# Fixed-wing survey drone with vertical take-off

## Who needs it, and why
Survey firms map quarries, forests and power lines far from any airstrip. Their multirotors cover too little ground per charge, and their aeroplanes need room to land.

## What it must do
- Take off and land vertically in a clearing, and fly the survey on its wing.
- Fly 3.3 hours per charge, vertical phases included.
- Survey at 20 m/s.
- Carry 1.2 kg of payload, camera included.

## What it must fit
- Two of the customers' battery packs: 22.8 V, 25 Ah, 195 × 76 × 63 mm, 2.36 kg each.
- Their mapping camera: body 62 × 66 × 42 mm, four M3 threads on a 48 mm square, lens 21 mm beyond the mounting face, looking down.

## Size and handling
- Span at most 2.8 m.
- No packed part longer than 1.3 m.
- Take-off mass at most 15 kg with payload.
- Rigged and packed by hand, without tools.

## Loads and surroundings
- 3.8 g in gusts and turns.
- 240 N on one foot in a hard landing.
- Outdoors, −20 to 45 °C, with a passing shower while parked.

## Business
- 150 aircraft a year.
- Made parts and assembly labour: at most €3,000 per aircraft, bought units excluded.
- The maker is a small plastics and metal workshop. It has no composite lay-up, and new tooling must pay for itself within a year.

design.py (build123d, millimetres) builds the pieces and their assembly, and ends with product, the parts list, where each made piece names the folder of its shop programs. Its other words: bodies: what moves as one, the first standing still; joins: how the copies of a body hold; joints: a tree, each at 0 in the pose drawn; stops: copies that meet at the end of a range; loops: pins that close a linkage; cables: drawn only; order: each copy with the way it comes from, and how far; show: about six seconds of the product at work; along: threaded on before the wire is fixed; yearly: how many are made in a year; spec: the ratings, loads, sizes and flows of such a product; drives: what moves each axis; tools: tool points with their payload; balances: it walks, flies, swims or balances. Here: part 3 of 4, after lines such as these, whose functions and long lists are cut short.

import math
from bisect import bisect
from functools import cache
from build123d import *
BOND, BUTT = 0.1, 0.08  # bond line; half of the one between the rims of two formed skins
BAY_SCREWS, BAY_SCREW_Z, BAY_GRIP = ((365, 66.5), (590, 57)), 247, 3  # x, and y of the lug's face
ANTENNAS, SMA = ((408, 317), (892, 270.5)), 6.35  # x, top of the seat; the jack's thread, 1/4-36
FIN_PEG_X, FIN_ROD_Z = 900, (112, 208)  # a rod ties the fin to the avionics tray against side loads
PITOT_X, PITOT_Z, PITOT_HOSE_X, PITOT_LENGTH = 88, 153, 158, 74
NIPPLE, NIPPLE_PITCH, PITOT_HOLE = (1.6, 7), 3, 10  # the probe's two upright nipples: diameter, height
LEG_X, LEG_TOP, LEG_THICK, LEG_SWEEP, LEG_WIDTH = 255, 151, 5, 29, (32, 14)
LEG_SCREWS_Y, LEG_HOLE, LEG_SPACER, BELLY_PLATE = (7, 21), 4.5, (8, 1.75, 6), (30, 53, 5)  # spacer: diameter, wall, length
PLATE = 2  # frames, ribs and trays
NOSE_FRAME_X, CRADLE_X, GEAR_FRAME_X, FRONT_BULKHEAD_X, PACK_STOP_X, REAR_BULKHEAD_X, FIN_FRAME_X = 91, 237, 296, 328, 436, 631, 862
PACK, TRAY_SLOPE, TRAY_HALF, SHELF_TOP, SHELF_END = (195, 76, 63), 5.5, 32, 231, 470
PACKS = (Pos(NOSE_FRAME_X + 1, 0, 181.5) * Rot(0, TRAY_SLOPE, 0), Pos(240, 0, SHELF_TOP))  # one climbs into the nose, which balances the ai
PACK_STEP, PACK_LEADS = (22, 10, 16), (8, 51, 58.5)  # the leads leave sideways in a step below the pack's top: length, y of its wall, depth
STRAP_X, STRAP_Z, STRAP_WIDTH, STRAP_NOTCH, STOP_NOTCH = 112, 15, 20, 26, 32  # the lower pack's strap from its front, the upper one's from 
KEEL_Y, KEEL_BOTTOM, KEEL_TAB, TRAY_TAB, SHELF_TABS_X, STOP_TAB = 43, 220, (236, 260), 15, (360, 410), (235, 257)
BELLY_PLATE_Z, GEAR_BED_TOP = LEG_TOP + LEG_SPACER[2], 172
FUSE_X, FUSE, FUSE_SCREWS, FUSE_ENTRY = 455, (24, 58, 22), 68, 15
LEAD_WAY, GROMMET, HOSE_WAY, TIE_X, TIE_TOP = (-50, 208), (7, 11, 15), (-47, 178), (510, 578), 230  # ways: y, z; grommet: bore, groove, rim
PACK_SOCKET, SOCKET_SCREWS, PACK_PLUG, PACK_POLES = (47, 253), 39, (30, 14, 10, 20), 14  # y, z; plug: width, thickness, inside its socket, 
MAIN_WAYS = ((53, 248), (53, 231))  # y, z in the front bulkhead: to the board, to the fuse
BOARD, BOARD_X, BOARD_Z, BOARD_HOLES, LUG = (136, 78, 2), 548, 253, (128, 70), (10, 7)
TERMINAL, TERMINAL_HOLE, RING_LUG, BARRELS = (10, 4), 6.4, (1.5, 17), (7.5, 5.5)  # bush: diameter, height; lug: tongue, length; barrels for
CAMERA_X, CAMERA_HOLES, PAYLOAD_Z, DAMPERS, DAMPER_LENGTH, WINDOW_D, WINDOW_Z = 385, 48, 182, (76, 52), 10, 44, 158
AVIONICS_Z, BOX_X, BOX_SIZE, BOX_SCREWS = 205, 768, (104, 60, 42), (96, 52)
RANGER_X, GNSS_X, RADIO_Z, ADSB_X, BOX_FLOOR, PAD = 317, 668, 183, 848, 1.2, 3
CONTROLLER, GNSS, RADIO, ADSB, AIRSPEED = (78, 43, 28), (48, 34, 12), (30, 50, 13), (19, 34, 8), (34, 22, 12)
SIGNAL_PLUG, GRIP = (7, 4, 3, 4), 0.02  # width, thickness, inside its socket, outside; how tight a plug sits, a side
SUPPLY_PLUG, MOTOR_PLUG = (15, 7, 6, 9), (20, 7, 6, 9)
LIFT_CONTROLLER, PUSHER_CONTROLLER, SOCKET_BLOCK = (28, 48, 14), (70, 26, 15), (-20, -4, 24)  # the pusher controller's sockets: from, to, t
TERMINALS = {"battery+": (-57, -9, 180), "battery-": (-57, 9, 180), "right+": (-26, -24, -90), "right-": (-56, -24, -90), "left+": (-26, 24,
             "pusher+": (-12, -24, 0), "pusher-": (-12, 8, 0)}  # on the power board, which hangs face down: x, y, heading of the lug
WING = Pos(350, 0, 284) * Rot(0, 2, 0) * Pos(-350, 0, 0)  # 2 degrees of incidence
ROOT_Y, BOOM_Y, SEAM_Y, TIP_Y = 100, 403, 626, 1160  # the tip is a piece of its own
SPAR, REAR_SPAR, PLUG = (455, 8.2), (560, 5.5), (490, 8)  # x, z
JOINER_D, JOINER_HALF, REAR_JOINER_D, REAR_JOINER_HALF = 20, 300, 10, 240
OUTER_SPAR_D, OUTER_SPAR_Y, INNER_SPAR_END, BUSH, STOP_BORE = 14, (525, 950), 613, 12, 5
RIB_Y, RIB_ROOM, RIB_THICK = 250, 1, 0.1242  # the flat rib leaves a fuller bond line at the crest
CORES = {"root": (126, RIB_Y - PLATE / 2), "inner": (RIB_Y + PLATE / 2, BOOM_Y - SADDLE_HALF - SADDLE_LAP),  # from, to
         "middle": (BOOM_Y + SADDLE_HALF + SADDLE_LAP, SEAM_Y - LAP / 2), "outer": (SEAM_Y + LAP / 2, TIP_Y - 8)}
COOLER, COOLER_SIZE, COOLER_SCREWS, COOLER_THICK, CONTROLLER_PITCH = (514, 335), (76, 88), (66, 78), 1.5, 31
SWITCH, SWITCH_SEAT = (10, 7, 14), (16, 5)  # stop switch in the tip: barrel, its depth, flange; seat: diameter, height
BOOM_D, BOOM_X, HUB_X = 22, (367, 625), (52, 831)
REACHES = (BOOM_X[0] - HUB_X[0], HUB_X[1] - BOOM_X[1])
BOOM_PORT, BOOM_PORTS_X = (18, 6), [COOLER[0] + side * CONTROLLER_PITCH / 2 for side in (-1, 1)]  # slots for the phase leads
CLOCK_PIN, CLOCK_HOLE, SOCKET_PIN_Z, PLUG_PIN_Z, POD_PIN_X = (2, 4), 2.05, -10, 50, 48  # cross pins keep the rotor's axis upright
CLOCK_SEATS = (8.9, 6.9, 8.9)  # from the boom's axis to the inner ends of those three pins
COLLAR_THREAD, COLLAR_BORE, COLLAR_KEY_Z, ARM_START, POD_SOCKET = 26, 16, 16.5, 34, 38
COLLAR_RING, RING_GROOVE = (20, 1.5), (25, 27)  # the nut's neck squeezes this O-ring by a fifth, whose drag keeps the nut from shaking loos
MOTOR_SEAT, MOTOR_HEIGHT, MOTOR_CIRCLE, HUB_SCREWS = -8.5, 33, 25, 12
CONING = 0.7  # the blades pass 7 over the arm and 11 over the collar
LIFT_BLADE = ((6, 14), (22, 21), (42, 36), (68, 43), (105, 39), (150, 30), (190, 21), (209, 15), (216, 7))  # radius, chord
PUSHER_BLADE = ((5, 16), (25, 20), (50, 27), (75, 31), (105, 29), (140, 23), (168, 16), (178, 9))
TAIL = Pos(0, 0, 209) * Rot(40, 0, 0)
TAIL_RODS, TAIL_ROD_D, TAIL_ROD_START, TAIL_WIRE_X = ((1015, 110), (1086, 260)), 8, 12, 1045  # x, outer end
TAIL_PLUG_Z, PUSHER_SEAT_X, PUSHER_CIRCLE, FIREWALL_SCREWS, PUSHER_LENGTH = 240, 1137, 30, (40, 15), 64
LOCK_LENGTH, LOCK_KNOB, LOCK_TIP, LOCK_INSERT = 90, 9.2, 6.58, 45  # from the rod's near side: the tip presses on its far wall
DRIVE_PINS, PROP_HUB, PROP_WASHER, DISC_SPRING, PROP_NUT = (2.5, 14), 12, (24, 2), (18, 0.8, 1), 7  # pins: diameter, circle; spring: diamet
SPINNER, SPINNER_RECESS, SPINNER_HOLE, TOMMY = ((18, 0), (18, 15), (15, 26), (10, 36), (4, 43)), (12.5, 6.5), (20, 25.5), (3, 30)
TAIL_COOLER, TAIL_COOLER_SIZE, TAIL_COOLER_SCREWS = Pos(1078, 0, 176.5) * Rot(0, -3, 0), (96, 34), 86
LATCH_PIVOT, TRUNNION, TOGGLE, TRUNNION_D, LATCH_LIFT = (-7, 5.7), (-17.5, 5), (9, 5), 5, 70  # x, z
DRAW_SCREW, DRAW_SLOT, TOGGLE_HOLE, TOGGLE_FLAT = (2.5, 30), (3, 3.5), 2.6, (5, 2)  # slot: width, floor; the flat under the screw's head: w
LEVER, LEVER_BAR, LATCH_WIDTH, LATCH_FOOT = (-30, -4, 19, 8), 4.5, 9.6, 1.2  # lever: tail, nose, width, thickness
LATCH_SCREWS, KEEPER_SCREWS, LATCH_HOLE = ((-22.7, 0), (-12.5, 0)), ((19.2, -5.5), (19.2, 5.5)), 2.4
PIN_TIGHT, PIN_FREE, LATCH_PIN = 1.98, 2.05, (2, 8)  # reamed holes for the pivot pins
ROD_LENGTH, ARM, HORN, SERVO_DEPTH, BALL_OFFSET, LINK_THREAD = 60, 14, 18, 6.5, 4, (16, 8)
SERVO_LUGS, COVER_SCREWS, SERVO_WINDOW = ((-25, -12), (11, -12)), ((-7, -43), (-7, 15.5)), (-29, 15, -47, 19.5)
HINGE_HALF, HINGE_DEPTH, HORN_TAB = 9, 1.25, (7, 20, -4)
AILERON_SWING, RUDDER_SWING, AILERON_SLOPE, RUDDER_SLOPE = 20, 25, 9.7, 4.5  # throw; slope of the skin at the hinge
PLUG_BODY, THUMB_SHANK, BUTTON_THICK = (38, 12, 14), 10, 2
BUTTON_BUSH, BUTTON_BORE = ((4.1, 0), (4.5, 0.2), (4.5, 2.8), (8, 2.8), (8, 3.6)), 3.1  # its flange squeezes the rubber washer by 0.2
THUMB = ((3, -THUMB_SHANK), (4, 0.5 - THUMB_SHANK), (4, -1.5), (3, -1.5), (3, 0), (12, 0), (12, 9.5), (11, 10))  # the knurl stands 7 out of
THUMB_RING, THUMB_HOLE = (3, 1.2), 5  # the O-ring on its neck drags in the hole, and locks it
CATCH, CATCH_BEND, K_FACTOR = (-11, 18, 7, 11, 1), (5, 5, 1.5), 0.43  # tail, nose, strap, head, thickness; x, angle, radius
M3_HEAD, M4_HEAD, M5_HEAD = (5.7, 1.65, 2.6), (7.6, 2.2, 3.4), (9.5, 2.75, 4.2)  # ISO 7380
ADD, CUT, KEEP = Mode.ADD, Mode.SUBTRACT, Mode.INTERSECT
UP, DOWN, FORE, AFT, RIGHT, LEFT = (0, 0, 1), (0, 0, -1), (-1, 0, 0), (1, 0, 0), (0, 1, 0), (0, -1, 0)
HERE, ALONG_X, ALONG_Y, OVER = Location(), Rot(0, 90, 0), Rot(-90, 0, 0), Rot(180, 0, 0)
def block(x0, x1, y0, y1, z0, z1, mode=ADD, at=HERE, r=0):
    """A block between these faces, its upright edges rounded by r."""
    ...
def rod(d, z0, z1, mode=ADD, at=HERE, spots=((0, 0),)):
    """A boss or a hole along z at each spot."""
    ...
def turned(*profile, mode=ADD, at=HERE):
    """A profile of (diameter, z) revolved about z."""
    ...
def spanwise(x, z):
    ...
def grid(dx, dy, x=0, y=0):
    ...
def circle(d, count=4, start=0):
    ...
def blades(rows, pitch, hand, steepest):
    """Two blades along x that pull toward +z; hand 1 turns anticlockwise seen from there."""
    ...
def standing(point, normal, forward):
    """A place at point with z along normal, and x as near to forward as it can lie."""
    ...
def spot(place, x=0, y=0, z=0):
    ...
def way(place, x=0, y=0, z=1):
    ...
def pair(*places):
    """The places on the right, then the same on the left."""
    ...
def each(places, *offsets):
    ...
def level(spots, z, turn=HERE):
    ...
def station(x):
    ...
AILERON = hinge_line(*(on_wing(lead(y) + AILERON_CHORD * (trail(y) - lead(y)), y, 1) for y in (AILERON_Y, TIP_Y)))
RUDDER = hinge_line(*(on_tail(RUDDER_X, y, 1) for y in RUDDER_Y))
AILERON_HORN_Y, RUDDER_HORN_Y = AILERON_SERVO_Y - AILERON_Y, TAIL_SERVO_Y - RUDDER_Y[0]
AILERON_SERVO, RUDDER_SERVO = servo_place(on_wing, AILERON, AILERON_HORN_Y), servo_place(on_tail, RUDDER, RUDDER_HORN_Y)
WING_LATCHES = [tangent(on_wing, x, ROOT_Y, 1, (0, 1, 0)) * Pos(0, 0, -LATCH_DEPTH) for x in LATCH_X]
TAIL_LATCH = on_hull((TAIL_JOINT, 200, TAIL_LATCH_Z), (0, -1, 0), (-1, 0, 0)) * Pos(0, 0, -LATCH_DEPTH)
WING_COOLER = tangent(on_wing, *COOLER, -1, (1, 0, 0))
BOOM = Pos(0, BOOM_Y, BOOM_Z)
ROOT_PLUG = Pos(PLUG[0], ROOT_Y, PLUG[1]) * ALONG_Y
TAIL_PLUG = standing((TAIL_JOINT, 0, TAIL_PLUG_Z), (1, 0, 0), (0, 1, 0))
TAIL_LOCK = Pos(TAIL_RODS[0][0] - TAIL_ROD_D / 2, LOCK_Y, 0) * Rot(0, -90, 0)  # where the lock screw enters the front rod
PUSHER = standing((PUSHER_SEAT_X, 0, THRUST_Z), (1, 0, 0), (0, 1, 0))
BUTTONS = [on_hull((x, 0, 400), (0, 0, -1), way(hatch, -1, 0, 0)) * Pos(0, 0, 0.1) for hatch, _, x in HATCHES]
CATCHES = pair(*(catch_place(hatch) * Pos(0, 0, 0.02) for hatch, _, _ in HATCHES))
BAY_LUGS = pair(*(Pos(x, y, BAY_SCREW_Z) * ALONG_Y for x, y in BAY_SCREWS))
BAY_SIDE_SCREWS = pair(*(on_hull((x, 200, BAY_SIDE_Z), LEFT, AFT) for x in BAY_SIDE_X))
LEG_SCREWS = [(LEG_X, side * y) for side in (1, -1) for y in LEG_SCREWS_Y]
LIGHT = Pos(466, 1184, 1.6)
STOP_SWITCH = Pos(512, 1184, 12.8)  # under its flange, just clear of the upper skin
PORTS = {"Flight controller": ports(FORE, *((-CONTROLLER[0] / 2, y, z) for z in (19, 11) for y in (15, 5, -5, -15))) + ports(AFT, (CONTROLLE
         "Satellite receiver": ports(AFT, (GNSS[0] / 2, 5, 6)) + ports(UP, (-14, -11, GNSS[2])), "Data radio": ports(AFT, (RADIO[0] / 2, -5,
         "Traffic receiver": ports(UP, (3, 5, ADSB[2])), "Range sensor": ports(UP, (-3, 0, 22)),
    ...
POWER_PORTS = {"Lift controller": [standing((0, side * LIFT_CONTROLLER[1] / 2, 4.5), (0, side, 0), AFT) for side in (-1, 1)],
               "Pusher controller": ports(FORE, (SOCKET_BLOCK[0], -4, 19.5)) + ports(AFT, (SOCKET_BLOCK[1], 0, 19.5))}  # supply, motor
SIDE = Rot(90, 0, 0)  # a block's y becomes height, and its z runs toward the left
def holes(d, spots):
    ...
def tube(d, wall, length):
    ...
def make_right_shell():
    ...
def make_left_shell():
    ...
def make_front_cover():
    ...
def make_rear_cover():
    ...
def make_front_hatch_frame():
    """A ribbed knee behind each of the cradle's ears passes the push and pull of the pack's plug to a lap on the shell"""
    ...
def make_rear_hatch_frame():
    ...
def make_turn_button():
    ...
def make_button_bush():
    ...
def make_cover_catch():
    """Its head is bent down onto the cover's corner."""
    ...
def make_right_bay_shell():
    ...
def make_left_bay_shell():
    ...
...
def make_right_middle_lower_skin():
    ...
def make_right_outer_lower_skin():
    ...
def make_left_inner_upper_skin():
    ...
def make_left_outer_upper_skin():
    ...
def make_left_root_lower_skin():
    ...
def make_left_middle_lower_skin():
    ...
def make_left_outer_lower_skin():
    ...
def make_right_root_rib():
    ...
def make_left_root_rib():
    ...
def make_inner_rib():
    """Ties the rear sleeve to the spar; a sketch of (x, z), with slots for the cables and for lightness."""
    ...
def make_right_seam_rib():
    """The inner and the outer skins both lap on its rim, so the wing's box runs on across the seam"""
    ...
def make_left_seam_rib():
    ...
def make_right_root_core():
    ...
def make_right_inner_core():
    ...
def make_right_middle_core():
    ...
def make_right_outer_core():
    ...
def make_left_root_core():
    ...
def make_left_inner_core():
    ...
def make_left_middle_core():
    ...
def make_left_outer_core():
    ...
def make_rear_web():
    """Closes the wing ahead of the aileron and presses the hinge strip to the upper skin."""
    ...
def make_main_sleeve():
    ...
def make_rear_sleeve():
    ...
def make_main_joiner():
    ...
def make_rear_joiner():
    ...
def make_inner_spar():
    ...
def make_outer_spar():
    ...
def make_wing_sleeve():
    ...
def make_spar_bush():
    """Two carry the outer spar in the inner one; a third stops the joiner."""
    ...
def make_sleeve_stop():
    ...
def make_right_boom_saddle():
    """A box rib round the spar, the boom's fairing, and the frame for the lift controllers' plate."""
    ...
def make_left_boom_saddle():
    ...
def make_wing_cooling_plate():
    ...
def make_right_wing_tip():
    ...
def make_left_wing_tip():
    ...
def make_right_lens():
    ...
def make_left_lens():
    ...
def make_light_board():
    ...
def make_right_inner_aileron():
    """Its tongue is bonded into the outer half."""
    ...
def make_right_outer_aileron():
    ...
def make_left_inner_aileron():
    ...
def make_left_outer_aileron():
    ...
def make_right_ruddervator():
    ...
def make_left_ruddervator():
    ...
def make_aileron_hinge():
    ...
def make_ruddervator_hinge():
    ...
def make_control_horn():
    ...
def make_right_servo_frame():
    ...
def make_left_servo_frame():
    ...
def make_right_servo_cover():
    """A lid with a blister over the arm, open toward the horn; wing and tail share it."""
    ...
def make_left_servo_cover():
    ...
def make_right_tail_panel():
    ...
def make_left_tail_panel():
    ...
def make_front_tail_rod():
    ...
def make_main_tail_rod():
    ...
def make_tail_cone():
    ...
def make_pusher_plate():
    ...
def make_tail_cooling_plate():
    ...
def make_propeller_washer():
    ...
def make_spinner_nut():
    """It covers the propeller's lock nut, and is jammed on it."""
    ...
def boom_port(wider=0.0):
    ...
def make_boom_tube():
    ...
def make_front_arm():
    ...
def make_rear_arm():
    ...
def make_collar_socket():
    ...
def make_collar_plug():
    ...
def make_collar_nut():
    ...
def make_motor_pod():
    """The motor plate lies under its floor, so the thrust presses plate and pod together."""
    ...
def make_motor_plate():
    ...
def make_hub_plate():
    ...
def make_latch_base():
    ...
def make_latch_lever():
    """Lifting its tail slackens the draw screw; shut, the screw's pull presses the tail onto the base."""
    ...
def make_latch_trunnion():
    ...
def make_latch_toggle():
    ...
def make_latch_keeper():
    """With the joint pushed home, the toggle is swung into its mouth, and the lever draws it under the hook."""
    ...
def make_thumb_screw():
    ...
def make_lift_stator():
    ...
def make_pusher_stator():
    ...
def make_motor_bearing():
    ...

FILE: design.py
def make_lift_bell():
    with BuildPart() as bell:
        turned((0, 0.2), (8, 0.2), (8, 0.95), (5.96, 0.95), (5.96, 25.05), (8, 25.05), (8, 26), (20, 26), (22, 28), (51, 27), (51, 6), (58, 6), (58, 28), (55, 29.5),
               (24, 31.5), (22, MOTOR_HEIGHT), (4, MOTOR_HEIGHT), (4, MOTOR_HEIGHT + 7), (0, MOTOR_HEIGHT + 7))
        rod(12, 24, 34, CUT, spots=circle(37, 6, 30))
        rod(3, 26.5, 34, CUT, spots=circle(HUB_SCREWS))
    return bell.part


def make_pusher_bell():
    with BuildPart() as bell:
        turned((0, 0.2), (8, 0.2), (8, 0.95), (5.96, 0.95), (5.96, 52.05), (8, 52.05), (8, 55), (42, 55), (42, 8), (50, 8), (50, 57), (44, 61), (20, 61),
               (20, PUSHER_LENGTH), (6, PUSHER_LENGTH), (6, PUSHER_LENGTH + 31), (0, PUSHER_LENGTH + 31))
        rod(DRIVE_PINS[0], PUSHER_LENGTH, PUSHER_LENGTH + 6, spots=circle(DRIVE_PINS[1], 2))
        rod(9, 54, 62, CUT, spots=circle(31, 6))
    return bell.part


def lift_propeller(hand):
    with BuildPart() as propeller:
        rod(24, 0, 5)
        add([Pos(0, 0, 2.1) * Rot(0, -side * CONING, 0) * blade for side, blade in zip((1, -1), blades(LIFT_BLADE, 147, hand, 19))])
        rod(4.1, -1, 9, CUT)
        rod(3.2, -1, 9, CUT, spots=circle(HUB_SCREWS))
    return propeller.part


def make_ccw_lift_propeller():
    return lift_propeller(1)


def make_cw_lift_propeller():
    return lift_propeller(-1)


def make_pusher_propeller():
    with BuildPart() as propeller:
        rod(26, -6, 6)
        add(blades(PUSHER_BLADE, 254, -1, 30))
        rod(6.1, -9, 9, CUT)
        rod(DRIVE_PINS[0] + 0.1, -1, 9, CUT, spots=circle(DRIVE_PINS[1], 2))
    return propeller.part


def make_servo_case():
    """30 x 10 x 35 wing servo; its output turns about z."""
    with BuildPart() as case:
        block(-22, 8, -5, 5, -38, -3, r=1)
        block(-28, 14, -1, 1, -16, -8)
        rod(2.4, -5, 5, CUT, SIDE, SERVO_LUGS)
        turned((0, -12), (8, -12), (8, -9), (5.06, -9), (5.06, -2), (0, -2), mode=CUT)
        plug_nose(*PORTS["Servo case"], CUT)
    return case.part


def make_servo_arm():
    with BuildPart() as arm:
        turned((0, -11.9), (7.6, -11.9), (7.6, -9.1), (5, -9.1), (5, -2.9), (7, -2.9), (7, 1), (4, 1), (3.6, 2), (0, 2))
        with BuildSketch():
            with Locations((ARM / 2, 0)):
                SlotCenterToCenter(ARM, 5)
            holes(2, [(ARM, 0)])
        extrude(amount=1, both=True)
    return arm.part


def make_link_ball():
    with BuildPart() as ball:
        Sphere(2.5)
        rod(6, -2, 2, KEEP)
        rod(3.4, 1 - BALL_OFFSET, -1.7)
        rod(2.05, -5, 5, CUT)
    return ball.part


def make_link_socket():
    mouth, floor = LINK_THREAD
    with BuildPart() as socket:
        rod(7.4, -1.4, 1.4)
        turned((0, 3), (2.6, 3), (4.4, 7), (4.4, mouth), (2, mouth), (2, floor), (0, floor), at=ALONG_X)
        Sphere(2.54, mode=CUT)
    return socket.part


def plug_nose(at, mode, size=SIGNAL_PLUG):
    """The part of a plug that enters its socket, with the rib that keys it."""
    width, thick, depth, _ = size
    wall = thick / 8
    half = width / 2 - wall + GRIP * (mode == ADD)
    block(-half, half, wall - thick / 2, thick / 2 - wall, -depth, 0, mode, at)
    block(-1, 1, 0, thick / 2 - wall + 0.5, -depth, 0, mode, at)


def keyed_plug(size):
    width, thick, _, length = size
    with BuildPart() as plug:
        block(-width / 2, width / 2, -thick / 2, thick / 2, 0, length, r=thick / 8)
        plug_nose(HERE, ADD, size)
    return plug.part


def case(length, width, height, sockets=()):
    with BuildPart() as unit:
        block(-length / 2, length / 2, -width / 2, width / 2, 0, height, r=2)
        chamfer(unit.edges().group_by(Axis.Z)[-1], 0.8)
        for socket in sockets:
            plug_nose(socket, CUT)
    return unit.part


def controller_sockets(name):
    for socket, size in zip(PORTS[name] + POWER_PORTS[name], (SIGNAL_PLUG, SUPPLY_PLUG, MOTOR_PLUG)):
        plug_nose(socket, CUT, size)


def make_lift_controller():
    with BuildPart() as controller:
        add(case(*LIFT_CONTROLLER))
        controller_sockets("Lift controller")
    return controller.part


def make_pusher_controller():
    (x0, x1, top), half = SOCKET_BLOCK, PUSHER_CONTROLLER[1] / 2
    with BuildPart() as controller:
        add(case(*PUSHER_CONTROLLER))
        block(x0, x1, -half, half, 0, top)
        controller_sockets("Pusher controller")
    return controller.part


def make_battery():
    length, wall, depth = PACK_STEP
    with BuildPart() as pack:
        block(0, PACK[0], -PACK[1] / 2, PACK[1] / 2, 0, PACK[2])
        fillet(pack.edges().filter_by(Axis.X), 4)
        block(0, length, -PACK[1], wall, PACK[2] - depth, PACK[2], CUT)
    return pack.part


def strap(plane, *right):
    """A loop over these corners and their mirror images."""
    with BuildPart() as loop:
        with BuildSketch(plane):
            inside = Polygon(*right, *((-u, v) for u, v in right[::-1]), align=None)
            offset(amount=1.1)
            add(inside, mode=CUT)
        extrude(amount=STRAP_WIDTH / 2, both=True)
    return loop.part


def make_strap():
    """Round the lower pack and its tray."""
    half, top = PACK[1] / 2, PACK[2]
    return strap(Plane.YZ, (STRAP_NOTCH, -PLATE), (STRAP_NOTCH + 1, 0), (half - 2, 0), (half, 2), (half, top - 2), (half - 2, top))

def make_long_strap():
    """Lengthwise round the upper pack and its stop; it closes over the pack's front face, in the open hatch."""
    length, half = PACK[0], PACK[1] / 2
    return strap(Plane((0, 0, 0), LEFT, UP), (half, 0), (half, length), (STOP_NOTCH + 1, length), (STOP_NOTCH, length + PLATE))


def make_board_terminal():
    d, height = TERMINAL
    with BuildPart() as bush:
        turned((5, -BOARD[2]), (TERMINAL_HOLE - BOND, -BOARD[2]), (TERMINAL_HOLE - BOND, 0), (d, 0), (d, height), (5, height))
    return bush.part


def ring_lug(barrel):
    tongue, length = RING_LUG
    with BuildPart() as lug:
        rod(TERMINAL[0], 0, tongue)
        block(0, 9, -2, 2, 0, tongue)
        rod(barrel, 7, length, ADD, Pos(0, 0, barrel / 2 + BOND) * ALONG_X)
        rod(5.3, -1, 3, CUT)
    return lug.part


def make_disc_spring():
    """As fitted: 1.5 high when free."""
    d, thick, height = DISC_SPRING
    with BuildPart() as spring:
        turned((d, 0), (d, thick), (10, height), (6.2, height), (6.2, height - thick), (d - 1, 0))
    return spring.part


def make_main_fuse():
    width, length, height = FUSE
    with BuildPart() as holder:
        block(-width / 2, width / 2, -length / 2, length / 2, 0, height, r=3)
        block(-6, 6, -FUSE_SCREWS / 2 - 5, FUSE_SCREWS / 2 + 5, 0, 3, r=4)
        rod(3.4, -1, 4, CUT, spots=circle(FUSE_SCREWS, 2, 90))
    return holder.part


def make_grommet():
    (bore, groove, rim), half = GROMMET, PLATE / 2
    with BuildPart() as grommet:
        turned((bore, -3), (rim - 2, -3), (rim, -half), (groove, -half), (groove, half), (groove + 1.6, half), (groove - 1, 4), (bore, 4))
    return grommet.part


def make_edge_guard():
    """Lines a boom's port."""
    with BuildPart() as lips:
        add(Pos(-20, 0, 0) * ALONG_X * tube(BOOM_D + 1.6, 2.4, 40))
        add(Pos(-20, 0, 0) * ALONG_X * tube(BOOM_D, 1, 40), mode=CUT)
        extrude(boom_port(1.2), BOOM_D, mode=KEEP)
    with BuildPart() as guard:
        add(Pos(-20, 0, 0) * ALONG_X * tube(BOOM_D + 1.6, 2.4, 40))
        extrude(boom_port(), BOOM_D, mode=KEEP)
        add(lips.part)
        extrude(boom_port(-1.8), BOOM_D, mode=CUT)
    return guard.part


def make_cable_tie():
    """Round a keel plate's lower chord and the leads beside it."""
    with BuildPart() as tie:
        block(-4.4, 2, KEEL_BOTTOM - 1, TIE_TOP + 1, -1.25, 1.25, r=1)
        block(-PLATE / 2 - 2.4, PLATE / 2, KEEL_BOTTOM, TIE_TOP, -2, 2, CUT)
    return tie.part


def make_damper():
    with BuildPart() as damper:
        turned((0, -6), (3, -6), (3, 0), (10, 0), (10, DAMPER_LENGTH), (3, DAMPER_LENGTH), (3, DAMPER_LENGTH - 4.6), (0, DAMPER_LENGTH - 4.6))
    return damper.part


def o_ring(bore, cord):
    with BuildPart() as ring:
        Torus((bore + cord) / 2, cord / 2)
    return ring.part


def make_pack_socket():
    """Its plus pole lies toward +x."""
    width, thick, depth, _ = PACK_PLUG
    with BuildPart() as socket:
        block(-width / 2, width / 2, -thick / 2, thick / 2, -depth - 5, 3, r=1)
        block(-SOCKET_SCREWS / 2 - 4, SOCKET_SCREWS / 2 + 4, -thick / 2, thick / 2, 0, 3, r=4)
        rod(3.4, -1, 4, CUT, spots=circle(SOCKET_SCREWS, 2))
        plug_nose(Pos(0, 0, 3), CUT, PACK_PLUG)
    return socket.part


def make_joint_socket():
    length, width, depth = PLUG_BODY
    with BuildPart() as socket:
        block(-length / 2, length / 2, -width / 2, width / 2, -depth, 0, r=1)
        with BuildSketch():
            Trapezoid(27, 8.6, 80)
        extrude(amount=-6.2, mode=CUT)
    return socket.part


def make_joint_plug():
    length, width, depth = PLUG_BODY
    with BuildPart() as plug:
        block(-length / 2, length / 2, -width / 2, width / 2, 2 * BOND, depth + 2 * BOND, r=1)
        with BuildSketch(Plane.XY.offset(1)):
            Trapezoid(26.4, 8, 80)
        extrude(amount=-6.8)
        for socket in PORTS["Joint plug"]:
            plug_nose(socket, CUT)
    return plug.part


def make_phase_socket():
    with BuildPart() as socket:
        rod(COLLAR_BORE - 2 * BOND, -12, 2)
        rod(3.6, -7, 3, CUT, spots=circle(8, 3))
    return socket.part


def make_phase_plug():
    with BuildPart() as plug:
        rod(COLLAR_BORE - 2 * BOND, 2.5, 19)  # it lies behind the collar's key, and keeps that in
        rod(3.5, -6, 3, spots=circle(8, 3))
    return plug.part


def make_antenna():
    with BuildPart() as antenna:
        turned((11, 0), (18, 0), (18, 9), (16.6, 11), (16.2, 36), (13.5, 38), (0, 38), (0, 10), (SMA, 10), (SMA, 2.4), (11, 2.4))
    return antenna.part


def make_antenna_jack():
    with BuildPart() as jack:
        rod(SMA, -5, 9)
        rod(9.2, -7, -5)
        block(-3.2, 3.2, -3.2, 3.2, -15, -7)
    return jack.part


def make_pitot_tube():
    with BuildPart() as probe:
        turned((1.2, 0), (2.2, 0), (4, 5), (4, PITOT_LENGTH), (0, PITOT_LENGTH), (0, PITOT_LENGTH - 4), (1.2, PITOT_LENGTH - 4), at=ALONG_X)
        rod(NIPPLE[0], 1, NIPPLE[1], ADD, Pos(PITOT_HOSE_X - PITOT_X, 0), circle(NIPPLE_PITCH, 2))
    return probe.part


def make_stop_switch():
    barrel, depth, flange = SWITCH
    with BuildPart() as switch:
        turned((0, -depth), (barrel, -depth), (barrel, 0), (flange, 0), (flange, 1.5), (9, 1.5), (9, 3), (0, 3))
    return switch.part


def make_range_sensor():
    with BuildPart() as sensor:
        block(-9.9, 9.9, -12, 12, 4, 22, r=1)
        rod(12.6, -4, 4)
        plug_nose(*PORTS["Range sensor"], CUT)
    return sensor.part


def make_camera():
    with BuildPart() as camera:
        block(-31, 31, -33, 33, 0, 42, r=5)
        turned((0, 1), (50, 1), (50, -8), (44, -9), (44, -21), (36, -21), (34, -19), (0, -19))
        rod(3, -1, 6, CUT, spots=grid(CAMERA_HOLES, CAMERA_HOLES))
        for socket in PORTS["Mapping camera"]:
            plug_nose(socket, CUT)
    return camera.part


def make_camera_window():
    with BuildPart() as pane:
        rod(WINDOW_D + 4, 0, 2)
    return pane.part


def screw(d, length, head, height, crown, point=None):
    """A standard screw: the head's diameter, height and top; point is the length of a tapping screw's tip."""
    with BuildPart() as fastener:
        turned((0, -length), (0.4 if point else 0.76 * d, -length), (d, (point or 0.12 * d) - length), (d, 0), (head, 0), (head, height * crown / head * 0.9), (crown, height), (0, height))
        with BuildSketch(Plane.XY.offset(height)):
            RegularPolygon(0.36 * d, 6)
        extrude(amount=-0.6 * height, mode=CUT)
    return fastener.part


def pin(d, length):
    with BuildPart() as dowel:
        turned((0, 0), (0.8 * d, 0), (d, 0.1 * d), (d, length - 0.1 * d), (0.8 * d, length), (0, length))
    return dowel.part


def make_pushrod():
    with BuildPart() as stud:
        rod(2, -40, 0)
    return stud.part


def make_lock_screw():
    with BuildPart() as stud:
        turned((0, -LOCK_LENGTH), (3.04, -LOCK_LENGTH), (4, 0.48 - LOCK_LENGTH), (4, 0), (0, 0))
    return stud.part


def make_lock_knob():
    with BuildPart() as knob:
        turned((4, 0), (8, 0), (8, LOCK_KNOB - 4), (16, LOCK_KNOB - 4), (16, LOCK_KNOB), (4, LOCK_KNOB))
    return knob.part


def hex_nut(d, flats, thick):
    with BuildPart() as nut:
        with BuildSketch():
            RegularPolygon(flats / 2, 6, major_radius=False)
            holes(d, [(0, 0)])
        extrude(amount=thick)
    return nut.part


def insert(d, length):
    with BuildPart() as bush:
        turned((d, 0), (d + 1, 0), (d + 1, -length), (d, -length))
    return bush.part


def lock_nut(d, flats, height):
    with BuildPart() as nut:
        add(hex_nut(d, flats, 0.6 * height))
        turned((d, 0.6 * height), (0.95 * flats, 0.6 * height), (0.8 * flats, height), (d, height))
    return nut.part


# ======== Where the copies sit: right side first, front before rear

HUBS = pair(Pos(HUB_X[0], 0, 0) * BOOM * Rot(0, 0, 180), Pos(HUB_X[1], 0, 0) * BOOM)
MOTORS = each(HUBS, Pos(0, 0, MOTOR_SEAT))
PROPELLERS = each(MOTORS, Pos(0, 0, MOTOR_HEIGHT))
COLLARS = pair(*(standing(spot(BOOM, x), (outward, 0, 0), (0, 0, 1)) for x, outward in zip(BOOM_X, (-1, 1))))
LATCHES = pair(*(WING * latch for latch in WING_LATCHES), TAIL_LATCH)
HINGES = pair(WING * AILERON, TAIL * RUDDER)
SERVOS = pair(WING * AILERON_SERVO, TAIL * RUDDER_SERVO)
HORNS = [HINGES[0] * Pos(0, AILERON_HORN_Y, 0), HINGES[1] * Pos(0, RUDDER_HORN_Y, 0)]
BALLS = [(spot(servo, 0, BALL_OFFSET, -ARM), spot(horn, 0, BALL_OFFSET, -HORN), way(horn, 0, 1, 0)) for servo, horn in zip(SERVOS, HORNS)]
LINKS = pair(*(standing(here, axis, there - here) for a, b, axis in BALLS for here, there in ((a, b), (b, a))))
TAILS, COOLERS = pair(TAIL), pair(WING * WING_COOLER)
SPAR_LINE, REAR_SPAR_LINE = WING * spanwise(*SPAR), WING * spanwise(*REAR_SPAR)
JOINT_PLUGS = [*pair(WING * ROOT_PLUG), TAIL_PLUG]
TAIL_LOCKS = pair(TAIL * TAIL_LOCK)
LOCK_SCREWS = each(TAIL_LOCKS, Pos(0, 0, LOCK_LENGTH - LOCK_TIP))
CLOCK_PINS = [collar * hole * Pos(0, 0, seat) for collar, reach in zip(COLLARS, REACHES * 2)
              for hole, seat in zip((Pos(0, 0, SOCKET_PIN_Z) * Rot(0, -90, 0), spanwise(0, PLUG_PIN_Z), spanwise(0, reach - POD_PIN_X)), CLOCK_SEATS)]
PUSHER_WASHER = PUSHER * Pos(0, 0, PUSHER_LENGTH + PROP_HUB)
PUSHER_NUT = PUSHER_WASHER * Pos(0, 0, PROP_WASHER[1] + DISC_SPRING[2])
PACK_SOCKETS = [standing((CRADLE_X - PLATE / 2, side * PACK_SOCKET[0], PACK_SOCKET[1]), FORE, (0, 0, side)) for side in (1, -1)]  # wired alike, so either pack fits either
THUMB_SCREWS = each(BAY_LUGS, Pos(0, 0, BAY_GRIP))
MAIN_FUSE = Pos(FUSE_X, 0, SHELF_TOP - PLATE) * OVER
FLANGES = each([MAIN_FUSE], *level(circle(FUSE_SCREWS, 2, 90), 0)) + each(PACK_SOCKETS, *level(circle(SOCKET_SCREWS, 2), 0))
POWER_BOARD = Pos(BOARD_X, 0, BOARD_Z + BOARD[2]) * OVER
BOARD_TERMINALS = {name: POWER_BOARD * Pos(x, y, BOARD[2]) * Rot(0, 0, heading) for name, (x, y, heading) in TERMINALS.items()}
RING_LUGS = each(BOARD_TERMINALS.values(), Pos(0, 0, TERMINAL[1]))
BOARD_SPOTS, DAMPER_SPOTS, BOX_SPOTS = grid(*BOARD_HOLES, BOARD_X), grid(*DAMPERS, CAMERA_X), grid(*BOX_SCREWS, BOX_X)
SEATS = {"Flight controller": Pos(BOX_X, 0, AVIONICS_Z + BOX_FLOOR + PAD), "Satellite receiver": Pos(GNSS_X, 0, AVIONICS_Z),
         "Data radio": standing((REAR_BULKHEAD_X - PLATE / 2, 0, RADIO_Z), FORE, UP), "Traffic receiver": Pos(ADSB_X, 0, AVIONICS_Z), "Range sensor": Pos(RANGER_X, 0, 156),
         "Airspeed sensor": Pos(CRADLE_X + PLATE / 2, -52, 211.5) * ALONG_X, "Mapping camera": Pos(CAMERA_X, 0, PAYLOAD_Z + PLATE), "Pusher controller": TAIL_COOLER * Pos(0, 0, COOLER_THICK)}
UNITS = {**{name: [seat] for name, seat in SEATS.items()}, "Joint plug": JOINT_PLUGS, "Servo case": pair(*each(SERVOS[:2], ALONG_Y)),
         "Lift controller": [cooler * seat for cooler, turn in zip(COOLERS, (HERE, Rot(0, 0, 180))) for seat in level(circle(CONTROLLER_PITCH, 2, 180), COOLER_THICK, turn)]}
PLUGS = {"Signal plug": [(f"{name}-{k}", seat * port) for name, seats in UNITS.items() for k, seat in enumerate(seats, 1) for port in PORTS[name]],  # each with the copy that takes it
         **{plug: [(f"{name}-{k}", seat * sockets[n]) for name, sockets in POWER_PORTS.items() for k, seat in enumerate(UNITS[name], 1)] for n, plug in enumerate(("Supply plug", "Motor plug"))},
         "Pack plug": [(f"Pack socket-{k}", socket * Pos(0, 0, 3)) for k, socket in enumerate(PACK_SOCKETS, 1)]}


if __name__ == "__main__":
    def copies(piece, places):
        return [place * piece for place in places]

    def plugs(name):
        return [place for _, place in PLUGS[name]]

    short_screw, long_screw = (screw(2.2, length, 4.2, 1.83, 2.8, 1.76) for length in (6.5, 9.5))
    assembly = Compound(children=[
        HERE * make_right_shell(),  # Right shell
        HERE * make_left_shell(),  # Left shell
        HERE * make_nose_lap(),  # Nose lap
        HERE * make_front_belly_lap(),  # Front belly lap
        HERE * make_rear_belly_lap(),  # Rear belly lap
        HERE * make_nose_frame(),  # Nose frame
        station(CRADLE_X) * make_battery_cradle(),  # Battery cradle
        station(GEAR_FRAME_X) * make_gear_frame(),  # Gear frame
        station(FRONT_BULKHEAD_X) * make_front_bulkhead(),  # Front bulkhead
        station(REAR_BULKHEAD_X) * make_rear_bulkhead(),  # Rear bulkhead
        station(FIN_FRAME_X) * make_fin_frame(),  # Fin frame
        HERE * make_tail_frame(),  # Tail frame
        *copies(make_keel_plate(), level([(0, KEEL_Y), (0, -KEEL_Y)], 0, SIDE)),  # Keel plate
        Pos(0, 0, SHELF_TOP - PLATE) * make_battery_shelf(),  # Battery shelf
        station(PACK_STOP_X) * make_pack_stop(),  # Pack stop
        PACKS[0] * Pos(0, 0, -PLATE) * make_battery_tray(),  # Battery tray
        Pos(0, 0, AVIONICS_Z - PLATE) * make_avionics_tray(),  # Avionics tray
        HERE * make_right_bay_rail(),  # Right bay rail
        HERE * make_left_bay_rail(),  # Left bay rail
        HERE * make_right_bay_shell(),  # Right bay shell
        HERE * make_left_bay_shell(),  # Left bay shell
        HERE * make_right_bay_sill(),  # Right bay sill
        HERE * make_left_bay_sill(),  # Left bay sill
        HERE * make_window_frame(),  # Window frame
        *copies(short_screw, BAY_SIDE_SCREWS),  # Bay screw
        Pos(CAMERA_X, 0, WINDOW_Z) * make_camera_window(),  # Camera window
        *copies(insert(4, 6), BAY_LUGS + each(TAIL_LOCKS, Pos(0, 0, LOCK_INSERT))),  # M4 insert
        *copies(make_thumb_screw(), THUMB_SCREWS),  # Thumb screw
        *copies(o_ring(*THUMB_RING), each(THUMB_SCREWS, Pos(0, 0, THUMB[3][1] / 2))),  # Thumb screw ring
        HERE * make_front_hatch_frame(),  # Front hatch frame
        HERE * make_rear_hatch_frame(),  # Rear hatch frame
        HERE * make_front_cover(),  # Front cover
        HERE * make_rear_cover(),  # Rear cover
        *copies(make_cover_catch(), CATCHES),  # Cover catch
        *copies(long_screw, each(CATCHES, Pos(0, 0, CATCH[4]))),  # Catch screw
        *copies(insert(3, 4), BUTTONS + level(BOARD_SPOTS, BOARD_Z + BOARD[2], OVER) + level(DAMPER_SPOTS, PAYLOAD_Z - DAMPER_LENGTH)),  # M3 insert
        *copies(make_turn_button(), BUTTONS),  # Turn button
        *copies(tube(8, 1.7, 1), each(BUTTONS, Pos(0, 0, BUTTON_THICK))),  # Friction washer
        *copies(make_button_bush(), BUTTONS),  # Button bush
        *copies(screw(3, 8, *M3_HEAD), each(BUTTONS, Pos(0, 0, BUTTON_BUSH[-1][1]))),  # Button screw, thread lock
        HERE * make_front_antenna_seat(),  # Front antenna seat
        HERE * make_rear_antenna_seat(),  # Rear antenna seat
        HERE * make_front_antenna_doubler(),  # Front antenna doubler
        HERE * make_rear_antenna_doubler(),  # Rear antenna doubler
        *copies(make_antenna_jack(), [Pos(x, 0, z) for x, z in ANTENNAS]),  # Antenna jack
        *copies(hex_nut(SMA, 8, 2), [Pos(x, 0, z) for x, z in ANTENNAS]),  # Jack nut
        *copies(make_antenna(), [Pos(x, 0, z) for x, z in ANTENNAS]),  # Antenna
        HERE * make_pitot_mast(),  # Pitot mast
        Pos(PITOT_X, 0, PITOT_Z) * make_pitot_tube(),  # Pitot tube
        HERE * make_ventral_fin(),  # Ventral fin
        Pos(FIN_PEG_X, 0, FIN_ROD_Z[0]) * make_fin_rod(),  # Fin rod
        HERE * make_gear_saddle(),  # Gear saddle
        HERE * make_gear_bed(),  # Gear bed
        Pos(0, 0, BELLY_PLATE_Z) * make_belly_plate(),  # Belly plate
        Pos(LEG_X, 0, 0) * make_right_leg(),  # Right leg
        Pos(LEG_X, 0, 0) * make_left_leg(),  # Left leg
        *copies(tube(*LEG_SPACER), level(LEG_SCREWS, LEG_TOP)),  # Leg spacer
        *copies(screw(4, 16, *M4_HEAD), level(LEG_SCREWS, LEG_TOP - LEG_THICK, OVER)),  # Leg screw, thread lock

        *copies(make_battery(), PACKS),  # Battery
        PACKS[0] * Pos(STRAP_X, 0, 0) * make_strap(),  # Strap
        PACKS[1] * Pos(0, 0, STRAP_Z) * make_long_strap(),  # Long strap
        SIDE * make_pack_pad(),  # Pack pad
        MAIN_FUSE * make_main_fuse(),  # Main fuse
        *copies(screw(3, 10, *M3_HEAD), each(FLANGES, Pos(0, 0, 3))),  # Flange screw
        *copies(lock_nut(3, 5.5, 4), each(FLANGES, Pos(0, 0, -PLATE) * OVER)),  # Flange nut
        *copies(make_pack_socket(), PACK_SOCKETS),  # Pack socket
        *copies(keyed_plug(PACK_PLUG), plugs("Pack plug")),  # Pack plug
        POWER_BOARD * make_power_board(),  # Power board
        *copies(make_board_terminal(), BOARD_TERMINALS.values()),  # Board terminal
        *copies(ring_lug(BARRELS[0]), RING_LUGS[:2]),  # Main ring lug
        *copies(ring_lug(BARRELS[1]), RING_LUGS[2:]),  # Branch ring lug
        *copies(screw(5, 8, *M5_HEAD), each(RING_LUGS, Pos(0, 0, RING_LUG[0]))),  # Terminal screw, thread lock
        *copies(make_board_lug(), [Pos(x, y, BOARD_Z + BOARD[2]) * Rot(0, 0, 180 * (y < 0)) for x, y in BOARD_SPOTS]),  # Board lug
        *copies(screw(3, 6, *M3_HEAD), level(BOARD_SPOTS, BOARD_Z, OVER)),  # Board screw, thread lock
        *copies(make_grommet(), [Pos(x, *LEAD_WAY) * ALONG_X for x in (GEAR_FRAME_X, FRONT_BULKHEAD_X, REAR_BULKHEAD_X)] + pair(*(Pos(FRONT_BULKHEAD_X, y, z) * ALONG_X for y, z in MAIN_WAYS))),  # Grommet
        *copies(make_cable_tie(), [Pos(0, -KEEL_Y) * station(x) for x in TIE_X]),  # Cable tie
        Pos(BOX_X, 0, AVIONICS_Z) * make_avionics_box(),  # Avionics box
        Pos(BOX_X, 0, AVIONICS_Z + BOX_SIZE[2]) * make_avionics_lid(),  # Avionics lid
        *copies(short_screw, level(BOX_SPOTS, AVIONICS_Z - PLATE, OVER) + level(BOX_SPOTS, AVIONICS_Z + BOX_SIZE[2] + 1)),  # Box screw
        Pos(BOX_X, 0, AVIONICS_Z + BOX_FLOOR) * make_controller_pad(),  # Controller pad
        SEATS["Flight controller"] * case(*CONTROLLER, PORTS["Flight controller"]),  # Flight controller
        SEATS["Satellite receiver"] * case(*GNSS, PORTS["Satellite receiver"]),  # Satellite receiver
        SEATS["Data radio"] * case(*RADIO, PORTS["Data radio"]),  # Data radio
        SEATS["Traffic receiver"] * case(*ADSB, PORTS["Traffic receiver"]),  # Traffic receiver
        SEATS["Airspeed sensor"] * case(*AIRSPEED, PORTS["Airspeed sensor"]),  # Airspeed sensor
        SEATS["Range sensor"] * make_range_sensor(),  # Range sensor
        *copies(make_damper(), level(DAMPER_SPOTS, PAYLOAD_Z - DAMPER_LENGTH)),  # Damper
        *copies(screw(3, 6, *M3_HEAD), level(DAMPER_SPOTS, PAYLOAD_Z + PLATE) + level(grid(CAMERA_HOLES, CAMERA_HOLES, CAMERA_X), PAYLOAD_Z, OVER)),  # Payload screw, thread lock
        Pos(CAMERA_X, 0, PAYLOAD_Z) * make_payload_plate(),  # Payload plate
        SEATS["Mapping camera"] * make_camera(),  # Mapping camera
        *copies(keyed_plug(SIGNAL_PLUG), plugs("Signal plug")),  # Signal plug
        *copies(keyed_plug(SUPPLY_PLUG), plugs("Supply plug")),  # Supply plug
        *copies(keyed_plug(MOTOR_PLUG), plugs("Motor plug")),  # Motor plug

        WING * make_right_root_fairing(),  # Right root fairing
        WING * make_left_root_fairing(),  # Left root fairing
        SPAR_LINE * Pos(0, 0, -ROOT_Y) * make_main_sleeve(),  # Main sleeve
        REAR_SPAR_LINE * Pos(0, 0, -ROOT_Y) * make_rear_sleeve(),  # Rear sleeve
        SPAR_LINE * Pos(0, 0, -JOINER_HALF) * make_main_joiner(),  # Main joiner
        REAR_SPAR_LINE * Pos(0, 0, -REAR_JOINER_HALF) * make_rear_joiner(),  # Rear joiner
        *copies(make_joint_socket(), JOINT_PLUGS),  # Joint socket
        *copies(make_joint_plug(), JOINT_PLUGS),  # Joint plug
        *copies(make_latch_base(), LATCHES),  # Latch base
        *copies(make_latch_lever(), LATCHES),  # Latch lever
        *copies(make_latch_keeper(), LATCHES),  # Latch keeper
        *copies(pin(*LATCH_PIN), each(LATCHES, *(spanwise(*LATCH_PIVOT) * side * Pos(0, 0, DRAW_SLOT[0] / 2) for side in (HERE, OVER)))),  # Latch pin
        *copies(make_latch_trunnion(), each(LATCHES, spanwise(*TRUNNION))),  # Latch trunnion
        *copies(make_latch_toggle(), each(LATCHES, spanwise(*TOGGLE))),  # Latch toggle
        *copies(screw(*DRAW_SCREW, 4.5, 2.5, 4.1), each(LATCHES, Pos(TOGGLE[0] + TOGGLE_FLAT[1], 0, TOGGLE[1]) * ALONG_X)),  # Draw screw, thread lock
        *copies(short_screw, each(LATCHES, *level(LATCH_SCREWS + KEEPER_SCREWS, LATCH_FOOT))),  # Latch screw

        WING * make_right_inner_upper_skin(),  # Right wing inner upper skin
        WING * make_right_outer_upper_skin(),  # Right wing outer upper skin
        WING * make_right_root_lower_skin(),  # Right wing root lower skin
        WING * make_right_middle_lower_skin(),  # Right wing middle lower skin
        WING * make_right_outer_lower_skin(),  # Right wing outer lower skin
        WING * make_left_inner_upper_skin(),  # Left wing inner upper skin
        WING * make_left_outer_upper_skin(),  # Left wing outer upper skin
        WING * make_left_root_lower_skin(),  # Left wing root lower skin
        WING * make_left_middle_lower_skin(),  # Left wing middle lower skin
        WING * make_left_outer_lower_skin(),  # Left wing outer lower skin
        WING * make_right_root_rib(),  # Right root rib
        WING * make_left_root_rib(),  # Left root rib
        *copies(make_inner_rib(), each([WING], *level([(0, RIB_Y), (0, -RIB_Y)], 0, SIDE))),  # Inner rib
        WING * make_right_seam_rib(),  # Right seam rib
        WING * make_left_seam_rib(),  # Left seam rib
        WING * make_right_root_core(),  # Right root core
        WING * make_left_root_core(),  # Left root core
        WING * make_right_inner_core(),  # Right inner core
        WING * make_left_inner_core(),  # Left inner core
        WING * make_right_middle_core(),  # Right middle core
        WING * make_left_middle_core(),  # Left middle core
        WING * make_right_outer_core(),  # Right outer core
        WING * make_left_outer_core(),  # Left outer core
        *copies(make_inner_spar(), pair(SPAR_LINE * Pos(0, 0, ROOT_Y + 0.3))),  # Inner spar
        *copies(make_outer_spar(), pair(SPAR_LINE * Pos(0, 0, OUTER_SPAR_Y[0]))),  # Outer spar
        *copies(make_spar_bush(), pair(*(SPAR_LINE * Pos(0, 0, y) for y in (JOINER_HALF + 0.5, OUTER_SPAR_Y[0], INNER_SPAR_END - BUSH)))),  # Spar bush
        *copies(make_wing_sleeve(), pair(REAR_SPAR_LINE * Pos(0, 0, ROOT_Y + 0.3))),  # Wing sleeve
        *copies(make_sleeve_stop(), pair(REAR_SPAR_LINE * Pos(0, 0, REAR_JOINER_HALF + 0.5))),  # Sleeve stop
        *copies(make_rear_web(), each(pair(HINGES[0] * Pos(PLATE / 2 - HINGE_HALF, 0, 0) * Rot(0, 0, 90)), SIDE)),  # Rear web
        WING * make_right_boom_saddle(),  # Right boom saddle
        WING * make_left_boom_saddle(),  # Left boom saddle
        *copies(make_wing_cooling_plate(), COOLERS),  # Wing cooling plate
        *copies(make_lift_controller(), UNITS["Lift controller"]),  # Lift controller
        *copies(short_screw, each(COOLERS, *level(grid(*COOLER_SCREWS), 0, OVER)) + each([TAIL_COOLER], *level(circle(TAIL_COOLER_SCREWS, 2), 0, OVER))),  # Plate screw
        WING * make_right_wing_tip(),  # Right wing tip
        WING * make_left_wing_tip(),  # Left wing tip
        WING * make_right_lens(),  # Right lens

        WING * make_left_lens(),  # Left lens
        pair(WING * LIGHT)[0] * make_light_board(),  # Right light board
        pair(WING * LIGHT)[1] * make_light_board(),  # Left light board
        *copies(make_stop_switch(), pair(WING * STOP_SWITCH)),  # Stop switch

        WING * make_right_inner_aileron(),  # Right inner aileron
        WING * make_right_outer_aileron(),  # Right outer aileron
        WING * make_left_inner_aileron(),  # Left inner aileron
        WING * make_left_outer_aileron(),  # Left outer aileron
        TAILS[0] * make_right_ruddervator(),  # Right ruddervator
        TAILS[1] * make_left_ruddervator(),  # Left ruddervator
        *copies(make_aileron_hinge(), each(pair(HINGES[0] * Rot(0, AILERON_SLOPE, 90)), Rot(0, 0, -90))),  # Aileron hinge
        *copies(make_ruddervator_hinge(), each(pair(HINGES[1] * Rot(0, RUDDER_SLOPE, 90)), Rot(0, 0, -90))),  # Ruddervator hinge
        *copies(make_control_horn(), each(pair(*HORNS), SIDE)),  # Control horn
        WING * make_right_servo_frame(),  # Right servo frame
        WING * make_left_servo_frame(),  # Left servo frame
        *copies(make_servo_case(), UNITS["Servo case"]),  # Servo case
        *copies(make_servo_arm(), pair(*each(SERVOS[:2], ALONG_Y * Rot(0, 0, 90)))),  # Servo arm
        *copies(make_right_servo_cover(), SERVOS[:2]),  # Right servo cover
        *copies(make_left_servo_cover(), SERVOS[2:]),  # Left servo cover
        *copies(short_screw, pair(*each(SERVOS[:2], *level(SERVO_LUGS, -1, OVER), *level(COVER_SCREWS, -SERVO_DEPTH, OVER)))),  # Servo screw
        *copies(make_link_ball(), LINKS),  # Link ball
        *copies(make_link_socket(), LINKS),  # Link socket
        *copies(screw(2, 8, 3.8, 2, 3.5), each(LINKS, Pos(0, 0, 2))),  # Link screw, thread lock
        *copies(make_pushrod(), each(LINKS[::2], Pos(49.7, 0, 0) * ALONG_X)),  # Pushrod
        *copies(hex_nut(2, 4, 1.6), each(LINKS, Pos(LINK_THREAD[0], 0, 0) * ALONG_X)),  # Pushrod nut

        *copies(make_boom_tube(), pair(BOOM)),  # Boom tube
        *copies(make_edge_guard(), each(pair(BOOM), *(Pos(x, 0, 0) for x in BOOM_PORTS_X))),  # Edge guard
        *copies(make_collar_socket(), COLLARS),  # Collar socket
        *copies(make_collar_plug(), COLLARS),  # Collar plug
        *copies(pin(3, 4), each(COLLARS, Pos(COLLAR_BORE / 2 + 0.05, 0, COLLAR_KEY_Z) * ALONG_X)),  # Collar key
        *copies(o_ring(*COLLAR_RING), each(COLLARS, Pos(0, 0, sum(RING_GROOVE) / 2))),  # Collar ring
        *copies(make_collar_nut(), COLLARS),  # Collar nut
        *copies(make_phase_socket(), COLLARS),  # Phase socket
        *copies(make_phase_plug(), COLLARS),  # Phase plug
        *copies(make_front_arm(), each(COLLARS[::2], Pos(0, 0, ARM_START))),  # Front arm
        *copies(make_rear_arm(), each(COLLARS[1::2], Pos(0, 0, ARM_START))),  # Rear arm
        *copies(make_motor_pod(), HUBS),  # Motor pod
        *copies(pin(*CLOCK_PIN), CLOCK_PINS),  # Clocking pin
        *copies(make_motor_plate(), each(MOTORS, Pos(0, 0, -2))),  # Motor plate
        *copies(screw(3, 6, *M3_HEAD), each(MOTORS, *level(circle(MOTOR_CIRCLE, 4, 45), -2, OVER))),  # Motor screw, thread lock
        *copies(make_lift_stator(), MOTORS),  # Lift motor stator
        *copies(make_motor_bearing(), each(MOTORS, Pos(0, 0, 1), Pos(0, 0, 20))),  # Lift motor bearing
        *copies(make_lift_bell(), MOTORS),  # Lift motor rotor
        *copies(make_ccw_lift_propeller(), PROPELLERS[::3]),  # CCW lift propeller
        *copies(make_cw_lift_propeller(), PROPELLERS[1:3]),  # CW lift propeller
        *copies(make_hub_plate(), each(PROPELLERS, Pos(0, 0, 5))),  # Hub plate
        *copies(screw(3, 12, *M3_HEAD), each(PROPELLERS, *level(circle(HUB_SCREWS), 7))),  # Hub screw, thread lock

        HERE * make_tail_cone(),  # Tail cone
        TAILS[0] * make_right_tail_panel(),  # Right tail panel
        TAILS[1] * make_left_tail_panel(),  # Left tail panel
        *copies(make_front_tail_rod(), pair(TAIL * Pos(TAIL_RODS[0][0], TAIL_ROD_START) * ALONG_Y)),  # Front tail rod
        *copies(make_main_tail_rod(), pair(TAIL * Pos(TAIL_RODS[1][0], TAIL_ROD_START) * ALONG_Y)),  # Main tail rod
        *copies(make_lock_screw(), LOCK_SCREWS),  # Lock screw
        *copies(make_lock_knob(), each(LOCK_SCREWS, Pos(0, 0, -LOCK_KNOB))),  # Lock knob
        TAIL_COOLER * make_tail_cooling_plate(),  # Tail cooling plate
        SEATS["Pusher controller"] * make_pusher_controller(),  # Pusher controller
        PUSHER * Pos(0, 0, -3) * make_pusher_plate(),  # Pusher plate
        *copies(screw(3, 8, *M3_HEAD), each([PUSHER], *level(grid(*FIREWALL_SCREWS), -7, OVER))),  # Firewall screw, thread lock
        *copies(screw(4, 8, *M4_HEAD), each([PUSHER], *level(circle(PUSHER_CIRCLE, 4, 45), -3, OVER))),  # Pusher screw, thread lock
        PUSHER * make_pusher_stator(),  # Pusher motor stator
        *copies(make_motor_bearing(), each([PUSHER], Pos(0, 0, 1), Pos(0, 0, 47))),  # Pusher motor bearing
        PUSHER * make_pusher_bell(),  # Pusher motor rotor
        PUSHER * Pos(0, 0, PUSHER_LENGTH + 6) * OVER * make_pusher_propeller(),  # Pusher propeller
        PUSHER_WASHER * make_propeller_washer(),  # Propeller washer
        PUSHER_WASHER * Pos(0, 0, PROP_WASHER[1]) * make_disc_spring(),  # Disc spring
        PUSHER_NUT * lock_nut(6, 10, PROP_NUT),  # Propeller nut
        PUSHER_NUT * Pos(0, 0, PROP_NUT - SPINNER_RECESS[1]) * make_spinner_nut(),  # Spinner nut
    ])


# ======== The product

def made(material, finish, *names, **more):
    """Made pieces; a name with * stands for a right and a left one."""
    names = [name.replace("*", side) for name in names for side in (SIDES if "*" in name else SIDES[:1])]
    return {name: {"folder": name.lower().replace(" ", "_"), "material": material, "finish": finish, **more} for name in names}


def unit(name, finish, grams, **more):
    return {"bought": name, "finish": finish, "grams": grams, **more}


def thread(d, pitch, z0, z1, spots=((0, 0),), male=False):
    return [{"male": male, "d": d, "pitch": pitch, "from": [x, y, z0], "to": [x, y, z1]} for x, y in spots]


def of(piece, k=1, count=1):
    """The names of the k-th set of count copies."""
    return [f"{piece}-{(k - 1) * count + i + 1}" for i in range(count)]


def named(*items):
    """Copies' names; a piece's bare name stands for its first copy."""
    flat = [name for item in items for name in ([item] if isinstance(item, str) else item)]
    return [name if name[0] == "@" or name.rpartition("-")[2].isdigit() else name + "-1" for name in flat]


def join(how, host, *guests):
    return [[guest, *named(host), how] for guest in named(*guests)]


def put(source, travel, *items):
    return {"put": named(*items), "from": list(source), "travel": travel}


def group(name, first, *steps):
    return {"group": name, "steps": [{"put": named(first)}, *steps]}


def hinge(name, place, on="frame", moves=None, axis=(0, 0, 1), **more):
    return {"name": name, "type": "hinge", "on": on, "moves": moves or name, "at": place.position, "axis": way(place, *axis), **more}


SIDES = ("Right", "Left")
ROTORS = ("front right rotor", "rear right rotor", "front left rotor", "rear left rotor")
SPINS = (1, -1, -1, 1)
BLADES = ("CCW lift propeller-1", "CW lift propeller-1", "CW lift propeller-2", "CCW lift propeller-2")
ARMS = ("Front arm-1", "Rear arm-1", "Front arm-2", "Rear arm-2")
PUSHER_STACK = ("Pusher propeller", "Propeller washer", "Disc spring", "Propeller nut", "Spinner nut")
SURFACES = ("right aileron", "right ruddervator", "left aileron", "left ruddervator")
FLAPS = [pieces for side in SIDES for pieces in ((f"{side} inner aileron", f"{side} outer aileron"), (f"{side} ruddervator",))]
STRIPS = ("Aileron hinge-1", "Ruddervator hinge-1", "Aileron hinge-2", "Ruddervator hinge-2")
LEVERS = [f"{side} {where} latch" for side in ("right", "left") for where in ("front wing", "rear wing", "tail")]
TURNS = ("front cover button", "rear cover button")
LIFT_MOTOR = "brushless outrunner motor 5013, 260 rpm/V, 48 V 1500 W, sensorless, on two 686 ball bearings"
PUSHER_MOTOR = "brushless outrunner motor 4130 long shaft, 300 rpm/V, 48 V 2800 W, sensorless, on two 686 ball bearings"
SERVO = "digital wing servo 30 x 10 x 35, 7.4 V, 1.0 N m, steel gears 300:1, potentiometer, with arm"
BALL_LINK = "ball link M2 with brass ball"
DOUBLERS = ("Front antenna doubler", "Rear antenna doubler", "Nose lap", "Front belly lap", "Rear belly lap")
M3_HOSTS = ("Front hatch frame", "Rear hatch frame", *of("Board lug", 1, 4), *["Window frame"] * 4)
FRAMES = ("Nose frame", "Battery cradle", "Gear frame", "Front bulkhead", "Rear bulkhead", "Fin frame", "Tail frame", "Front hatch frame", "Rear hatch frame")


def fuselage_joins():
    joins = join("glue", "Right shell", "Left shell") + join("glue", "Right bay shell", "Left bay shell")
    for k, side in enumerate(SIDES, 1):
        joins += join("glue", f"{side} shell", FRAMES, DOUBLERS, f"{side} bay rail", f"{side} root fairing", "Front antenna seat", "Rear antenna seat", "Pitot mast", "Ventral fin", "Gear saddle", "Gear bed")
        joins += join("glue", f"Keel plate-{k}", "Front bulkhead", "Rear bulkhead", "Battery shelf", "Pack stop", of("Board lug", 1, 4)[2 - k::2], f"{side} bay rail", "Main sleeve", "Rear sleeve")
        joins += join("glue", f"{side} root fairing", "Main sleeve", "Rear sleeve", of("Joint socket", k))
        joins += join("glue", f"{side} bay shell", f"{side} bay sill", "Window frame")
        joins += join("press", f"{side} bay rail", of("M4 insert", k, 2))
    return [*joins,
            *join("glue", "Battery tray", "Nose frame", "Battery cradle", "Gear frame"), *join("glue", "Battery shelf", "Gear frame", "Front bulkhead"), *join("glue", "Front hatch frame", "Battery cradle"),
            *join("glue", "Gear saddle", of("Leg spacer", 1, 4)), *join("glue", "Gear bed", "Belly plate", of("Leg spacer", 1, 4), "Battery cradle", "Gear frame", "Battery tray"),
            *join("glue", "Front antenna doubler", "Pack pad"), *join("glue", "Lock screw-1", "Lock knob-1"), *join("glue", "Lock screw-2", "Lock knob-2"),
            *join("solder", "Power board", of("Board terminal", 1, len(TERMINALS))),
            *join("glue", "Avionics tray", "Rear bulkhead", "Fin frame", "Fin rod"), *join("glue", "Ventral fin", "Fin rod"), *join("glue", "Pitot mast", "Pitot tube"),
            *join("glue", "Controller pad", "Avionics box", "Flight controller"), *join("glue", "Avionics tray", "Satellite receiver", "Traffic receiver"), *join("glue", "Rear bulkhead", "Data radio"),
            *join("glue", "Battery cradle", "Airspeed sensor"), *join("glue", "Front bulkhead", "Range sensor"), *join("glue", "Tail cooling plate", "Pusher controller"),
            *join("glue", "Window frame", "Camera window"),
            *join("glue", "Tail frame", "Joint socket-3"), *join("glue", "Tail cone", "Joint plug-3"),
            *join("press", "Tail cone", of("M4 insert", 3, 2)), *(j for k, host in enumerate(M3_HOSTS, 1) for j in join("press", host, of("M3 insert", k))),
            *join("rests", "Front hatch frame", "Front cover"), *join("rests", "Rear hatch frame", "Rear cover"),
            *(j for plug, places in PLUGS.items() for k, (host, _) in enumerate(places, 1) for j in join("press", host, of(plug, k))),
            *join("tie", "Battery-1", "Strap-1"), *join("tie", "Battery-2", "Long strap"), *join("tie", "Keel plate-2", of("Cable tie", 1, 2)),
            *(j for k in range(1, 7) for j in join("press", f"Latch base-{k}", of("Latch pin", k, 2)))]


def side_joins(k, side):
    root, saddle, seam, end = (f"{side} {name}" for name in ("root rib", "boom saddle", "seam rib", "wing tip"))
    sheet, (*inner_cores, outer_core) = {name: f"{side} wing {name} skin" for name in SKINS}, [f"{side} {name} core" for name in CORES]
    return [*join("glue", f"Inner spar-{k}", root, saddle, of("Inner rib", k), inner_cores, of("Spar bush", k, 3)),
            *join("glue", f"Outer spar-{k}", of("Spar bush", k, 3)[1:], seam, outer_core),
            *join("glue", f"Wing sleeve-{k}", root, inner_cores[0], of("Inner rib", k), of("Sleeve stop", k)),
            *join("glue", sheet["inner upper"], root, saddle, of("Inner rib", k), seam, inner_cores, sheet["root lower"], sheet["middle lower"]),
            *join("glue", sheet["root lower"], root, saddle, of("Inner rib", k), inner_cores[:2]),
            *join("glue", sheet["middle lower"], saddle, seam, inner_cores[2]),
            *join("glue", sheet["outer upper"], seam, outer_core, end, sheet["outer lower"], of("Aileron hinge", k)),
            *join("glue", sheet["outer lower"], seam, outer_core, end, of("Rear web", k), f"{side} servo frame"),
            *join("glue", root, of("Joint plug", k)), *join("glue", end, f"{side} lens", f"{side} light board", of("Stop switch", k)),
            *join("glue", f"Boom tube-{k}", saddle, of("Collar socket", k, 2), of("Edge guard", k, 2), of("Clocking pin", k, 6)[::3]),
            *join("glue", f"Wing cooling plate-{k}", of("Lift controller", k, 2)),
            *join("glue", f"{side} inner aileron", f"{side} outer aileron", of("Aileron hinge", k), of("Control horn", 2 * k - 1)),
            *join("glue", f"{side} outer aileron", of("Aileron hinge", k)),
            *join("glue", f"{side} ruddervator", of("Ruddervator hinge", k), of("Control horn", 2 * k)),
            *join("glue", f"{side} tail panel", of("Ruddervator hinge", k), of("Front tail rod", k), of("Main tail rod", k))]


def arm_joins(k):
    return [*join("glue", ARMS[k - 1], of("Collar plug", k), of("Motor pod", k), of("Clocking pin", k, 3)[1:]), *join("glue", f"Motor pod-{k}", of("Motor plate", k)),
            *join("press", f"Collar plug-{k}", of("Collar key", k)), *join("glue", f"Collar plug-{k}", of("Phase plug", k)), *join("glue", f"Collar socket-{k}", of("Phase socket", k))]
